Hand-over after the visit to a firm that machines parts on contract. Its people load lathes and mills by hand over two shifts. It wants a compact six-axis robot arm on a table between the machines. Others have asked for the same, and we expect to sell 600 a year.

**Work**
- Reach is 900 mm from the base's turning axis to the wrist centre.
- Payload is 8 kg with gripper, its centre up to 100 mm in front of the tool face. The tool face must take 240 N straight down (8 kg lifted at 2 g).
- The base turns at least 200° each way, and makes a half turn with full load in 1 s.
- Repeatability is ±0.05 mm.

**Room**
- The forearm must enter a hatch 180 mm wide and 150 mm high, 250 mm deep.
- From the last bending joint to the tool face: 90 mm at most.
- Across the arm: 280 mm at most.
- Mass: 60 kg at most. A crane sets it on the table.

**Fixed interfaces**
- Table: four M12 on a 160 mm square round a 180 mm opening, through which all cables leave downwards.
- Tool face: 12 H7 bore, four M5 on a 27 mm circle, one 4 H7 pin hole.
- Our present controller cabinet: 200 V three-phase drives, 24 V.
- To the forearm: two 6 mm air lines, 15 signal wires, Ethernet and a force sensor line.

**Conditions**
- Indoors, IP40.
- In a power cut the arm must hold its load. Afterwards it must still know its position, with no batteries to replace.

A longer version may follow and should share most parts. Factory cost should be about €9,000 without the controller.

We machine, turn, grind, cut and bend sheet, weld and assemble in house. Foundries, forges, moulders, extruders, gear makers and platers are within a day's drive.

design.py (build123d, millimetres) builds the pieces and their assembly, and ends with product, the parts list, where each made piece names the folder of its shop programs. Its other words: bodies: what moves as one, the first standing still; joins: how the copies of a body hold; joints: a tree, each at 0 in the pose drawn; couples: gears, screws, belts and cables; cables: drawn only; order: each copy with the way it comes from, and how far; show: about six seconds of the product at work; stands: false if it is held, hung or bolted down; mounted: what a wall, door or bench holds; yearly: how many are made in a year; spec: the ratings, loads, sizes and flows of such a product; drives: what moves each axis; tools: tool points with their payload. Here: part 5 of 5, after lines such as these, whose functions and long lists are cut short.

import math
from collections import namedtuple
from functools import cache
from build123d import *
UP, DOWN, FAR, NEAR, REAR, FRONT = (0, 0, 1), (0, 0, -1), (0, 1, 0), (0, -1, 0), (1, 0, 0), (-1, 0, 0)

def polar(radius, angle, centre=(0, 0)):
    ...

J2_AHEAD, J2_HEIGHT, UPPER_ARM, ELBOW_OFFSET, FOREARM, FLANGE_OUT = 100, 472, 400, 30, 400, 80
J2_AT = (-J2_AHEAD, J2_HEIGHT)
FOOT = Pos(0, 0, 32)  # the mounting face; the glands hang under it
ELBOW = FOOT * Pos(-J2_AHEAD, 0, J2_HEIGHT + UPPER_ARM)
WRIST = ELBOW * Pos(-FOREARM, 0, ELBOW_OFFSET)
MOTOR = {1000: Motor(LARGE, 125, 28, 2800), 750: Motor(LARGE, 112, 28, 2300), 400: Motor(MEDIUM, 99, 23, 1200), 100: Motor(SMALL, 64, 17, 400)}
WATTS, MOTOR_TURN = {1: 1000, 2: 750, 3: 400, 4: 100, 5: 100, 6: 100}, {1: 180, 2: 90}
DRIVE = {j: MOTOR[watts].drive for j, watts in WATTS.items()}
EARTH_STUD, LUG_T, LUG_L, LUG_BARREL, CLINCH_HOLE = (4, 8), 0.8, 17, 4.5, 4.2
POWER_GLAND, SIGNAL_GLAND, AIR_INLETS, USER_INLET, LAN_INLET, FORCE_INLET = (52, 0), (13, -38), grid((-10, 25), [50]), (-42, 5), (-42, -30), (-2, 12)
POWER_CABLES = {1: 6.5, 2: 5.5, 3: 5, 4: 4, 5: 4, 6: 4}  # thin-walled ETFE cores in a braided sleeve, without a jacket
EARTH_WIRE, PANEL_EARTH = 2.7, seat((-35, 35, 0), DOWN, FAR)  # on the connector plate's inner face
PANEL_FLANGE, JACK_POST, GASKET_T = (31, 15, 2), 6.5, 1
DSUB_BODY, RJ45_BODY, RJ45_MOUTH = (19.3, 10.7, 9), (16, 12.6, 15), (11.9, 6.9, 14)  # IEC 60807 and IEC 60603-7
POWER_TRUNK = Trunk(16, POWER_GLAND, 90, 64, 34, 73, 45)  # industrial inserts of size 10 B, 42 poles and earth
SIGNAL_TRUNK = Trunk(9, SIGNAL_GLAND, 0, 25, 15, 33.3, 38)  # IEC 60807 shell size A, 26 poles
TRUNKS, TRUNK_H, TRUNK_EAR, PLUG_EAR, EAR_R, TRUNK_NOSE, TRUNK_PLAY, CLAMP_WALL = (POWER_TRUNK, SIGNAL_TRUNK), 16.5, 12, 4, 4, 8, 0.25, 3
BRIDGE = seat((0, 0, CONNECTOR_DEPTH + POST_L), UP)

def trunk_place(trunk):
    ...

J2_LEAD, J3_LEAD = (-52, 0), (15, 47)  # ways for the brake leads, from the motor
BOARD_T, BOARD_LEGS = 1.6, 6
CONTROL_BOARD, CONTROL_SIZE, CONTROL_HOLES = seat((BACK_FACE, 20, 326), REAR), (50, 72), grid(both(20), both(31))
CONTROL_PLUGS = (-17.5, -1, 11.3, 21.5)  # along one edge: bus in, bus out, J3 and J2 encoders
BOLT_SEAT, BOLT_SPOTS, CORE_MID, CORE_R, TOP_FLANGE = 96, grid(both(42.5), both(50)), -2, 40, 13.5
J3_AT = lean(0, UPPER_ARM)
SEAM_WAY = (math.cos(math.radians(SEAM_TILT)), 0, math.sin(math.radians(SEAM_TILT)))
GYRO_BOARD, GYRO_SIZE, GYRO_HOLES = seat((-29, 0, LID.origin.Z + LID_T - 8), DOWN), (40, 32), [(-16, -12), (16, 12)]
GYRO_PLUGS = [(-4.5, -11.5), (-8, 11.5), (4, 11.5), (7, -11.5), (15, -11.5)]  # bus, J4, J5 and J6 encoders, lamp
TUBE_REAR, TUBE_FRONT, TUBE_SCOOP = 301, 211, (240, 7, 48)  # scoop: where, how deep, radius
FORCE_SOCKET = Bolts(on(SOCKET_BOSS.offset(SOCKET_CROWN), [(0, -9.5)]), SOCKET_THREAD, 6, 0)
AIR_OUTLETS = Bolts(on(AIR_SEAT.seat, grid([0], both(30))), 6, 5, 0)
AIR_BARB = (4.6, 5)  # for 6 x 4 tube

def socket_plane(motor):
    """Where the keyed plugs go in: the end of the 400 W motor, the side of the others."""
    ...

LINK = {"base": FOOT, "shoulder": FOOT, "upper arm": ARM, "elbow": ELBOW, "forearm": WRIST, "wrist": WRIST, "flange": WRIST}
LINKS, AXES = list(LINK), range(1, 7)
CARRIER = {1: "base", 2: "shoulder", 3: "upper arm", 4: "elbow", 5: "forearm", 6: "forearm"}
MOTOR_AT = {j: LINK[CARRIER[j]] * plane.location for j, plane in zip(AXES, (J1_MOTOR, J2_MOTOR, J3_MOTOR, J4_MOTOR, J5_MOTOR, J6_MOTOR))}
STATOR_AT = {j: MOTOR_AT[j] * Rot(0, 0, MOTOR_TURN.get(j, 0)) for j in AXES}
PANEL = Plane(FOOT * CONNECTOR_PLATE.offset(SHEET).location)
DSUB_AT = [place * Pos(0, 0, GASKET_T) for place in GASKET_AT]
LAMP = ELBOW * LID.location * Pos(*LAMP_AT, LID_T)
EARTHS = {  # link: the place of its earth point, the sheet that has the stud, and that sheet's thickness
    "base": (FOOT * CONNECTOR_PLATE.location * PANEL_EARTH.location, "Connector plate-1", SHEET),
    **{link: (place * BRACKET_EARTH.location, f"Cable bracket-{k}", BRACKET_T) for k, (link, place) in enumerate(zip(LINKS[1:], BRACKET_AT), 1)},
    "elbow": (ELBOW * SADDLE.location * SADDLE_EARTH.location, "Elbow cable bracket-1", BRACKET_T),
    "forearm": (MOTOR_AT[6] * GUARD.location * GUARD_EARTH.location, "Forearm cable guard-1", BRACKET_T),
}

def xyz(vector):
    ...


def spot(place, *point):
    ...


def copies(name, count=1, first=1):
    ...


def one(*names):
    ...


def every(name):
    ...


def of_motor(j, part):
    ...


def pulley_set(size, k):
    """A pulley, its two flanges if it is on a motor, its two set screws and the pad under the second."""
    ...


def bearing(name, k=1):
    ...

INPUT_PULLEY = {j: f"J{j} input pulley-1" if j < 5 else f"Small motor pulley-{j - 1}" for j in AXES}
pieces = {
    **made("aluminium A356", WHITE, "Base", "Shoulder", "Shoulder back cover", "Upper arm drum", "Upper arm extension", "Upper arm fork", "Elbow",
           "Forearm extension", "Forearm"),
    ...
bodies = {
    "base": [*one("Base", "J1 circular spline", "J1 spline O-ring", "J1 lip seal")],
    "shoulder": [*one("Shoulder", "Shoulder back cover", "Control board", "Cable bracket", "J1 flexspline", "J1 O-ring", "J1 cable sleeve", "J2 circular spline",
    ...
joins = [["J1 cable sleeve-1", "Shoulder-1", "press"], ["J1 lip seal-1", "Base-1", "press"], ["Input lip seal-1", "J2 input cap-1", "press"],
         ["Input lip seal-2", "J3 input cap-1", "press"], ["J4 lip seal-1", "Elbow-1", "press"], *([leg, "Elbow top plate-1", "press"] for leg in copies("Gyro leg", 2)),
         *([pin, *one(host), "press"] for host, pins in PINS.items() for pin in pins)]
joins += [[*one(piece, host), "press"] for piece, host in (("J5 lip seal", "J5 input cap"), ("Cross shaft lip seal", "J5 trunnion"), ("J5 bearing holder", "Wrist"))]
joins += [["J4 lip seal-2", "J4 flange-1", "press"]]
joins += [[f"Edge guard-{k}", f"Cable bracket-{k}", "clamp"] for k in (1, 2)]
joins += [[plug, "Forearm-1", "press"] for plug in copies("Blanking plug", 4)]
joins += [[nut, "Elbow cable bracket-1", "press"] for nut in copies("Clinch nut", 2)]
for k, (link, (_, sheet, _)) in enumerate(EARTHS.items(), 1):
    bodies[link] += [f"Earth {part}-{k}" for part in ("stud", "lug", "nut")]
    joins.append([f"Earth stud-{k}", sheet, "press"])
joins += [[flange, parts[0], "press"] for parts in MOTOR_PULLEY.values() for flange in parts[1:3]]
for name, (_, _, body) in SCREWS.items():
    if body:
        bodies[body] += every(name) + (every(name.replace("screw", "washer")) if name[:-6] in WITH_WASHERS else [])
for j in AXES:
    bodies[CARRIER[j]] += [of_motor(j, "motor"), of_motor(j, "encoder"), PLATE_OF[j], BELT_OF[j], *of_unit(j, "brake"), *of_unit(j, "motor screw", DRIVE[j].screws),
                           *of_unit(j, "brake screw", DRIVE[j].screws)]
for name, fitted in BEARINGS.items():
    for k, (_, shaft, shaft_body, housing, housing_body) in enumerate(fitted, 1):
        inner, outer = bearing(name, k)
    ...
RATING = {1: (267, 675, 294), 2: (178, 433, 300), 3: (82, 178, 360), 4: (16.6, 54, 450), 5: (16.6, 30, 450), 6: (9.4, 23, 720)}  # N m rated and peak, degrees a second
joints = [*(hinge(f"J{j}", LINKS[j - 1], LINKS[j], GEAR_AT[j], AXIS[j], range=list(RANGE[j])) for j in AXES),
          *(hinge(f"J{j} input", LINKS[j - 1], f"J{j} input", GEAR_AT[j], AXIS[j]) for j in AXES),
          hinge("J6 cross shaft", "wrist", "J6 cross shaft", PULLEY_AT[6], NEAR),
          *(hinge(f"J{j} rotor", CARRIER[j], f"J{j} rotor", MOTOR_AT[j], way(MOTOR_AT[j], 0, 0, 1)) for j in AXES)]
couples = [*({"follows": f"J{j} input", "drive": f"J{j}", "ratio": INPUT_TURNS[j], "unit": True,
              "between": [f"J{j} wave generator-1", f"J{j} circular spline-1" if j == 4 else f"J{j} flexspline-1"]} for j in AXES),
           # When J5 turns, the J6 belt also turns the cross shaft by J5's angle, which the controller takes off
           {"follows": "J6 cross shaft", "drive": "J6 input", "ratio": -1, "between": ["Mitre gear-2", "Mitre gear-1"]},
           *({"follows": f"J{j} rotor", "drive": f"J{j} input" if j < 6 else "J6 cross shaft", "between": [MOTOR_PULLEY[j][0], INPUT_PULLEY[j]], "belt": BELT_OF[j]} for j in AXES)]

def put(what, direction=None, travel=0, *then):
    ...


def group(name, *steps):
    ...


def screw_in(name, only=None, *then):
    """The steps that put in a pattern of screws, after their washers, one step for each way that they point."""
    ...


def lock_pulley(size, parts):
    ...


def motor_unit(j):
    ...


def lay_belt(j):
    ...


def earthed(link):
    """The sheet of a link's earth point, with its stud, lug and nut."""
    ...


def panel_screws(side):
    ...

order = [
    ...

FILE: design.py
    group("J5 cap", put("J5 input cap-1"), put("J5 lip seal-1", FAR, 15), put("J5 O-ring-1", NEAR, 10)),
    group("J5 shaft", put("J5 wave generator-1"), put(bearing("MR148"), NEAR, 15), put("@J5 cap", FAR, 30), put(bearing("698"), FAR, 25)),
    put("@J5 shaft", FAR, 35), *screw_in("J5 spline screw"),
    group("cross shaft", put("J6 cross shaft-1"), put(bearing("MR148", 2), FAR, 25)),
    group("J6 cross drive", put("J5 trunnion-1"), put(bearing("6808"), FAR, 30), put("Cross shaft lip seal-1", NEAR, 15), put("@cross shaft", FAR, 45),
          put(bearing("698", 2), NEAR, 25), put("Shim ring-4", FAR, 25), put("Mitre gear-2", FAR, 25), *screw_in("Mitre set screw", ["Mitre set screw-2"])),
    put("@J6 cross drive", NEAR, 50), *screw_in("J5 trunnion screw"),
    *(step for j, out in ((5, FAR), (6, NEAR)) for step in (
        put(f"Shim ring-{j - 4}", out, 20), put(INPUT_PULLEY[j], out, 20), *lock_pulley("Small", pulley_set("Small", j - 1)),
        *motor_unit(j), put(f"@J{j} motor unit", out, 110), *screw_in("Wrist clamp screw", copies("Wrist clamp screw", 2, 2 * j - 9)), lay_belt(j))),
    group("guard", *earthed("forearm")), put("@guard", NEAR, 30), *screw_in("Guard screw"),
    group("base bracket", put("Base cable bracket-1"), put("Grommet-2", UP, 10), put(one("Power socket", "Signal socket"), DOWN, 25), *screw_in("Trunk socket screw")),
    group("connector plate", *earthed("base"), put(copies("Socket gasket", 2), DOWN, 10),
          put([*one("Force sensor socket", "User inlet", "Ethernet jack"), *copies("Air union", 2)], DOWN, 20),
          put(["Socket nut-1", *copies("Air union nut", 2)], UP, 20), *screw_in("Inlet screw"),
          put(copies("Bracket post", 2), UP, 10), *screw_in("Post screw"), put("@base bracket", UP, 20), *screw_in("Base bracket screw")),
    put("@connector plate", DOWN, 110), *panel_screws(-1), put(one("Power plug", "Signal plug"), DOWN, 80), put(every("Trunk plug screw"), DOWN, 85),
    group("gland plate", put("Gland plate-1"), put(one("Power gland", "Signal gland"), DOWN, 20), put(one("Power gland nut", "Signal gland nut"), UP, 20)),
    put("@gland plate", DOWN, 20), *panel_screws(1),
    group("top plate", put("Elbow top plate-1"), put(copies("Gyro leg", 2), UP, 15), put("Lamp-1", UP, 15), put("Socket nut-2", DOWN, 15),
          group("elbow bracket", *earthed("elbow"), put(copies("Clinch nut", 2), DOWN, 10), put("Grommet-1", REAR, 10)), put("@elbow bracket", DOWN, 15),
          *screw_in("Elbow bracket screw"), put("Gyro board-1", DOWN, 80), *screw_in("Gyro board screw")),
    put("@top plate", UP, 90), *screw_in("Top plate screw"),
    *(step for k, (socket, out) in enumerate((("User outlet-1", NEAR), ("Ethernet jack-2", FAR)), 1) for step in (
        group(f"forearm cover {k}", put(f"Forearm cover-{k}"), put(f"Socket gasket-{k + 2}", FRONT, 10), put(socket, FRONT, 20),
              *screw_in("Outlet screw", copies("Outlet screw", 2, 2 * k - 1))),
        put(f"@forearm cover {k}", out, 30))), *screw_in("Forearm cover screw"),
    put("Elbow cover-1", SEAM_WAY, 30), *screw_in("Elbow cover screw"),
    put("Near upper arm cover-1", NEAR, 30), put("Far upper arm cover-1", FAR, 30), *screw_in("Upper arm cover screw"),
    put("Shoulder cover-1", NEAR, 30), put("Shoulder cover-2", FAR, 30), *screw_in("Shoulder cover screw"),
    put("Shoulder back cover-1", REAR, 60), *screw_in("Back cover screw"),
    put("Base top cover-1", UP, 30), *screw_in("Top cover screw"), put("Base rear plate-1", REAR, 30), *screw_in("Rear plate screw"),
    put("Base bottom cover-1", DOWN, 30), *screw_in("Bottom cover screw"), put("Port cover-1", FAR, 20), *screw_in("Port cover screw"),
    put("Base strip-1", NEAR, 20), put("Base strip-2", FAR, 20), *screw_in("Strip screw"),
]

# ---------------------------------------------------------------- harness
def via(body, *points, frame=None):
    """Corners of a cable's way: the body that holds it, the place, and a bend radius where the bundle sets one."""
    return [(body, ((frame or LINK[body]) * Pos(*point)).position, 0) for point in points]


BUNDLE_BEND, LANE_R, OUTER_LANE_R, CHEEK_RUN, FORK_RUN = 26, 7, 13, -104, -96
SLACK, SLACK_AT = 2.4, (266, 241)  # in the forearm's extension the lanes swell by so much: twice the length that they need for J4's twist
# The bundle twists on the axes of J1 to J4 and runs on the side away from the belts.
BUNDLE = [*via("base", (0, 0, 0), (0, 0, 146)),
          *via("shoulder", (0, 0, 289), (-3, CHEEK_RUN, 333), (J2_AT[0], CHEEK_RUN, J2_AT[1])),
          *via("upper arm", (0, -10, 0), (CORE_MID, -33, 196), (-24, FORK_RUN, 255), (J3_AT[0], FORK_RUN, J3_AT[1])),
          *via("elbow", (0, -34, 0), (72, -37, -9), (72, 2, ELBOW_OFFSET + 2), (22, 0, ELBOW_OFFSET)),
          *via("forearm", (TUBE_FRONT + 4, 0, 0), (0, 0, 0))]


def lane(angle, offset=LANE_R):
    """The corners of one cable in the bundle, from the base up; the angle is that in the forearm."""
    side, corners_back = Vector(0, *polar(offset, angle)), []
    for (_, before, _), (body, at, _), (_, after, _) in list(zip(BUNDLE, BUNDLE[1:], BUNDLE[2:]))[::-1]:
        back, ahead = (at - before).normalized(), (after - at).normalized()
        shift = side - ahead * (side.dot(ahead + back) / ahead.dot(ahead + back))
        turn = ahead - back
        radius = BUNDLE_BEND - shift.dot(turn.normalized()) * (ahead + back).length / 2 if turn.length > 0.01 else 0
        corners_back.append((body, at + shift, radius))
        side = shift - back * shift.dot(back)
    slack = via("forearm", *((x, *polar(offset * swell, angle)) for x, swell in zip(SLACK_AT, (1, SLACK))))
    return corners_back[:0:-1] + slack + corners_back[:1]


def cable(d, finish, *stretches):
    points = [point for stretch in stretches for point in stretch]
    ways = [(b[1] - a[1]).normalized() for a, b in zip(points, points[1:])]
    through = [(*points[0][:2], ways[0])]
    for (body, at, radius), back, ahead in zip(points[1:], ways, ways[1:]):
        radius, half = radius or 3.2 * d, math.radians(back.get_angle(ahead)) / 2
        through.append((body, at - back * (radius * math.tan(half)), back))
        if half > 0.3:
            through.append((body, at + (ahead - back).normalized() * (radius / math.cos(half) - radius), (ahead + back).normalized()))
        through.append((body, at + ahead * (radius * math.tan(half)), ahead))
    through.append((*points[-1][:2], ways[-1]))
    through = [a for a, b in zip(through, through[1:]) if (a[1] - b[1]).length > 1] + through[-1:]
    return {"d": d, "finish": finish, "through": [[body, xyz(at), xyz(direction)] for body, at, direction in through]}


def free(stretch):
    """A stretch of a lane that a cable joins or leaves at its ends."""
    return [(body, at, radius if 0 < k < len(stretch) - 1 else 0) for k, (body, at, radius) in enumerate(stretch)]


def inlet(at, depth, way):
    """From the back of a fitting in the connector plate up through the grommet of the base's bracket, and on along a lane."""
    foot = (FOOT.inverse() * Pos(way[0][1])).position
    return via("base", *((*at, -z) for z in (depth, 28)), frame=PANEL.location) + via("base", (foot.X, foot.Y, BRIDGE.origin.Z - 17)) + way


def trunk_socket(trunk, along, aside=0, lead=13):
    """The end and the first corner of a cable on top of a socket on the base's bracket."""
    return via("base", *((along, aside, z) for z in (TRUNK_H, TRUNK_H + lead)), frame=FOOT * trunk_place(trunk))


def trunk_cable(trunk, finish):
    clamp = via("base", (0, 0, -TRUNK_EAR - trunk.hood), frame=FOOT * trunk_place(trunk))
    return cable(trunk.cable, finish, via("base", (*trunk.gland, 0), frame=PANEL.location), clamp)


def motor_plug(j, side, lead):
    """The last corner and the end of a cable at a motor: side is 1 for its power socket and -1 for its encoder's."""
    motor = MOTOR[WATTS[j]]
    return via(CARRIER[j], *((side * motor.drive.side / 8, 0, z) for z in (lead, -3)), frame=STATOR_AT[j] * socket_plane(motor).location)


def control_plug(k, lead=20):
    edge, board = -CONTROL_SIZE[0] / 2, FOOT * CONTROL_BOARD.offset(BOARD_LEGS + BOARD_T).location
    return via("shoulder", *((x, CONTROL_PLUGS[k], 2) for x in (edge - lead, edge + 1)), frame=board)


def gyro_plug(k, lead=18):
    return via("elbow", *((*GYRO_PLUGS[k], BOARD_T + z) for z in (lead, 1)), frame=ELBOW * GYRO_BOARD.location)


def outlet(place, depth, lead):
    return via("forearm", (0, 0, -depth - lead), (0, 0, -depth), frame=place)


def motor_cable(j, *stretches):
    return cable(POWER_CABLES[j], POWER, trunk_socket(POWER_TRUNK, 8 * (j - 4), 6), *stretches)


def brake_lead(j, angle, *points):
    start = (*polar(DRIVE[j].brake_d / 2, angle), DRIVE[j].plate + 8)
    return cable(2, "white rubber", via(CARRIER[j], start, *points, frame=MOTOR_AT[j]), motor_plug(j, 1, 9)[:1])


def earth_lug(link, lead=10):
    return via(link, *((LUG_L + x, 0, LUG_BARREL / 2 + 0.2) for x in (lead, -2)), frame=EARTHS[link][0])


def on_earth_way(link, k, share):
    """Where an earth wire joins or leaves the bundle: so far along the k-th straight of its lane."""
    (_, start, _), (_, end, _) = EARTH_WAY[k:k + 2]
    return [(link, start + (end - start) * share, 0)]


def earth_wire(start, end, *stretches):
    return cable(EARTH_WIRE, EARTH, earth_lug(start)[::-1], *stretches, earth_lug(end))


POWER, SIGNAL, AIR, EARTH = "black rubber", "grey rubber", "blue plastic", "green rubber"
EARTH_WAY = inlet((0, 0), 0, lane(244, 9.3))[1:]
BUS_LANE, J4_LANE, J2_LANE, J3_LANE = lane(50), lane(130), lane(180, OUTER_LANE_R), lane(0, OUTER_LANE_R)
# Supply rails, all from the controller in its own cabinet. Its power cable and its signal cable each pass a gland and end in a plug.
# Every lead of the arm, J1's and the earth too, begins in the two sockets on the base's bracket: with the plugs out, nothing joins arm and controller.
#   200 V three-phase, a servo driver for each axis, by the power cable: J1 5.7 A (17 A peak, 1.5 mm2), J2 4.4 A (13 A, 1 mm2),
#     J3 2.6 A (8 A, 0.75 mm2), J4 to J6 0.9 A (2.7 A, 0.3 mm2). Each motor cable has U, V, W, earth and the brake's pair.
#     Of the power socket's 42 poles of 10 A, each phase of J1 and J2 takes two (12), the other phases one (12), the motors' earths 6 and the brakes 12.
#   24 V 2.5 A for the brakes, an output for each axis: the pair leaves the motor cable before the motor's plug, for a two-pole plug on the brake's lead.
#   24 V 0.7 A for logic, by the signal cable to the control board.
#   5 V 0.5 A from the control board's converter, for the J2 and J3 encoders and for the gyro board, which feeds the J4 to J6 encoders,
#     reads its gyro and switches the lamp. The J1 encoder has its own 5 V line from the controller.
#   Each encoder has an RS-485 pair of its own, point to point to its servo driver, which the boards only pass on. One more pair is the boards' bus.
#   Earth: a 2.5 mm2 wire from the power socket's leading contact, looped from stud to stud through every link that carries a motor. The sheets that have the studs,
#     the elbow's top plate and the base's rear plate are screwed down on bare metal: both faces are masked from the paint.
# The servo drivers limit each motor's current and trip on overload; the controller fuses each rail.
# The controller's two-channel stop circuit opens the contactors of the 200 V rail and drops the brake rail, so that all brakes close.
# User lines pass from the connector plate to the forearm: 15 wires (30 V 1 A), Ethernet, the force sensor's line and two air tubes (0.59 MPa).
# The greased bundle is tied at the brackets in base, shoulder and fork, and in the forearm's web. It slides in the elbow's grommet,
#   so that J4's twist spreads from the web into the loop under the elbow cover, and draws on the slack in the forearm's extension.
cables = [
    trunk_cable(POWER_TRUNK, POWER),
    trunk_cable(SIGNAL_TRUNK, SIGNAL),
    cable(POWER_CABLES[1], POWER, trunk_socket(POWER_TRUNK, -10, -8, 22), via("base", (103, -10, 123.5)), motor_plug(1, 1, 22)),
    motor_cable(2, free(J2_LANE[:2]), via("shoulder", (44, -40, 300)), motor_plug(2, 1, 20)),
    motor_cable(3, free(J3_LANE[:6]), via("upper arm", (-46, -50, 211)), motor_plug(3, 1, 18)),
    motor_cable(4, free(J4_LANE[:9]), via("elbow", (34, -30, 13)), motor_plug(4, 1, 13)),
    motor_cable(5, lane(222), motor_plug(5, 1, 28)),
    motor_cable(6, lane(318), motor_plug(6, 1, 28)),
    brake_lead(1, 180, (-52, 0, 14), (-52, -6, -90)),
    brake_lead(2, 180, (*J2_LEAD, 14), (*J2_LEAD, -40), (-48, 48, -70)),
    brake_lead(3, 72, (*J3_LEAD, 14), (*J3_LEAD, -30), (8, 38, -106)),
    brake_lead(4, -35, (28, -19, 12), (29, -14, -30)),
    *(brake_lead(j, 35, (29, 20, 12), (30, 16, -30)) for j in (5, 6)),
    cable(4, SIGNAL, trunk_socket(SIGNAL_TRUNK, 7, lead=15), via("base", (100, 36, 116.5)), motor_plug(1, -1, 18)),
    cable(4.5, SIGNAL, trunk_socket(SIGNAL_TRUNK, -3), free(BUS_LANE[:2]), via("shoulder", (26, -24, 305)), control_plug(0)),
    cable(4, SIGNAL, control_plug(1)[::-1], via("shoulder", (22, -36, 315)), free(BUS_LANE[2:11]), via("elbow", (30, 24, 58), (-10, 24, 60)), gyro_plug(0)),
    cable(3, SIGNAL, control_plug(2)[::-1], via("shoulder", (30, -46, 324)), free(J2_LANE[2:6]), via("upper arm", (8, -52, 228)), motor_plug(3, -1, 14)),
    cable(3, SIGNAL, control_plug(3)[::-1], motor_plug(2, -1, 16)),
    cable(3, SIGNAL, gyro_plug(1)[::-1], via("elbow", (-12, -23, 56), (30, -22, 44)), motor_plug(4, -1, 14)),
    # The J5 and J6 encoder leads pass high over the J4 pulley and round the bracket, and enter the sleeve through the grommet.
    *(cable(3, SIGNAL, gyro_plug(j - 3, 12)[::-1], via("elbow", (-6, s * 21, 66), (36, s * 21, 62), (38, *polar(LANE_R, angle, (0, ELBOW_OFFSET)))),
            lane(angle)[-3:], motor_plug(j, -1, 24)) for j, s, angle in ((5, -1, 130), (6, 1, 50))),
    cable(2, "red rubber", gyro_plug(4, 12)[::-1], via("elbow", (-8, 21, 71), (10, 21, 70)), via("elbow", (0, 0, -20), (0, 0, -10), frame=LAMP)),
    cable(5, SIGNAL, inlet(USER_INLET, DSUB_BODY[2] - GASKET_T, lane(0, 0)), via("forearm", (160, -54, 6)), outlet(DSUB_AT[2], DSUB_BODY[2], 18)),
    cable(5, "blue rubber", inlet(LAN_INLET, RJ45_BODY[2] - GASKET_T, lane(270)), via("forearm", (164, 54, -6)), outlet(DSUB_AT[3], RJ45_BODY[2], 14)),
    cable(3, SIGNAL, inlet(FORCE_INLET, 7, lane(90)), via("forearm", (188, 0, 9)), outlet(WRIST * FORCE_SOCKET.places[0], 7, 7.5)),
    *(cable(6, AIR, inlet(at, 4, lane(angle)), via("forearm", (180, place.position.Y, 22)), outlet(WRIST * place, AIR_OUTLETS.length, AIR_BARB[1] + 16))
      for at, angle, place in zip(AIR_INLETS, (180, 0), AIR_OUTLETS.places)),
    cable(EARTH_WIRE, EARTH, trunk_socket(POWER_TRUNK, -27, 6), via("base", (-35, -62, 114.5)), earth_lug("base")),
    earth_wire("base", "shoulder", via("base", (-28, -60, 32)), EARTH_WAY[1:4], on_earth_way("shoulder", 3, 0.6), via("shoulder", (18, -88, 340))),
    earth_wire("shoulder", "upper arm", on_earth_way("shoulder", 4, 0.4), EARTH_WAY[5:8], on_earth_way("upper arm", 7, 0.55), via("upper arm", (-44, -77, 240))),
    earth_wire("upper arm", "elbow", on_earth_way("upper arm", 8, 0.3), EARTH_WAY[9:13], on_earth_way("elbow", 12, 0.8), via("elbow", (14, -19, 27))),
    earth_wire("elbow", "forearm", via("elbow", (26, -24, 38)), on_earth_way("elbow", 13, 0.01), EARTH_WAY[14:]),
]

product = {
    "name": "Compact six-axis robot arm, 900 mm reach",
    "yearly": 600,
    "pieces": pieces,
    "bodies": bodies,
    "joins": joins,
    "joints": joints,
    "couples": couples,
    "drives": [{"joint": f"J{j}", "by": [of_motor(j, "motor"), of_motor(j, "rotor")], "rated": rated, "peak": peak, "speed": speed, "brake": True,
                **({"with": "J5"} if j == 6 else {})} for j, (rated, peak, speed) in RATING.items()],
    "tools": [{"on": "Tool flange-1", "at": spot(WRIST, -FLANGE_OUT, 0, 0), "payload_kg": 8}],
    "cables": cables,
    "order": order,
    "stands": False,
    "mounted": ["Base-1"],
    "show": [{"move": {"J1": 55, "J2": -40, "J3": 5, "J5": -55}, "seconds": 1.2},
             {"move": {"J2": -58, "J3": 3, "J5": -35, "J6": 90}, "seconds": 0.7},
             {"move": {"J2": -15, "J3": 15, "J5": -90}, "seconds": 0.7},
             {"move": {"J1": -70, "J2": -30, "J3": 25, "J4": 100, "J5": 60, "J6": -180}, "seconds": 1.5},
             {"move": {"J2": 20, "J3": 30, "J4": -90, "J5": 80, "J6": 200}, "seconds": 1.2},
             {"move": {f"J{j}": 0 for j in AXES}, "seconds": 1.2}],
    "spec": {"grams": 53000, "volts": 200, "ip": 40, "mates": [["Tool flange-1", "PCD 27"], ["Base-1", "holes 160"]],
             "loads": [{"on": "Tool flange-1", "newtons": 240, "way": list(DOWN)}]},  # 8 kg, lifted at 2 g
}
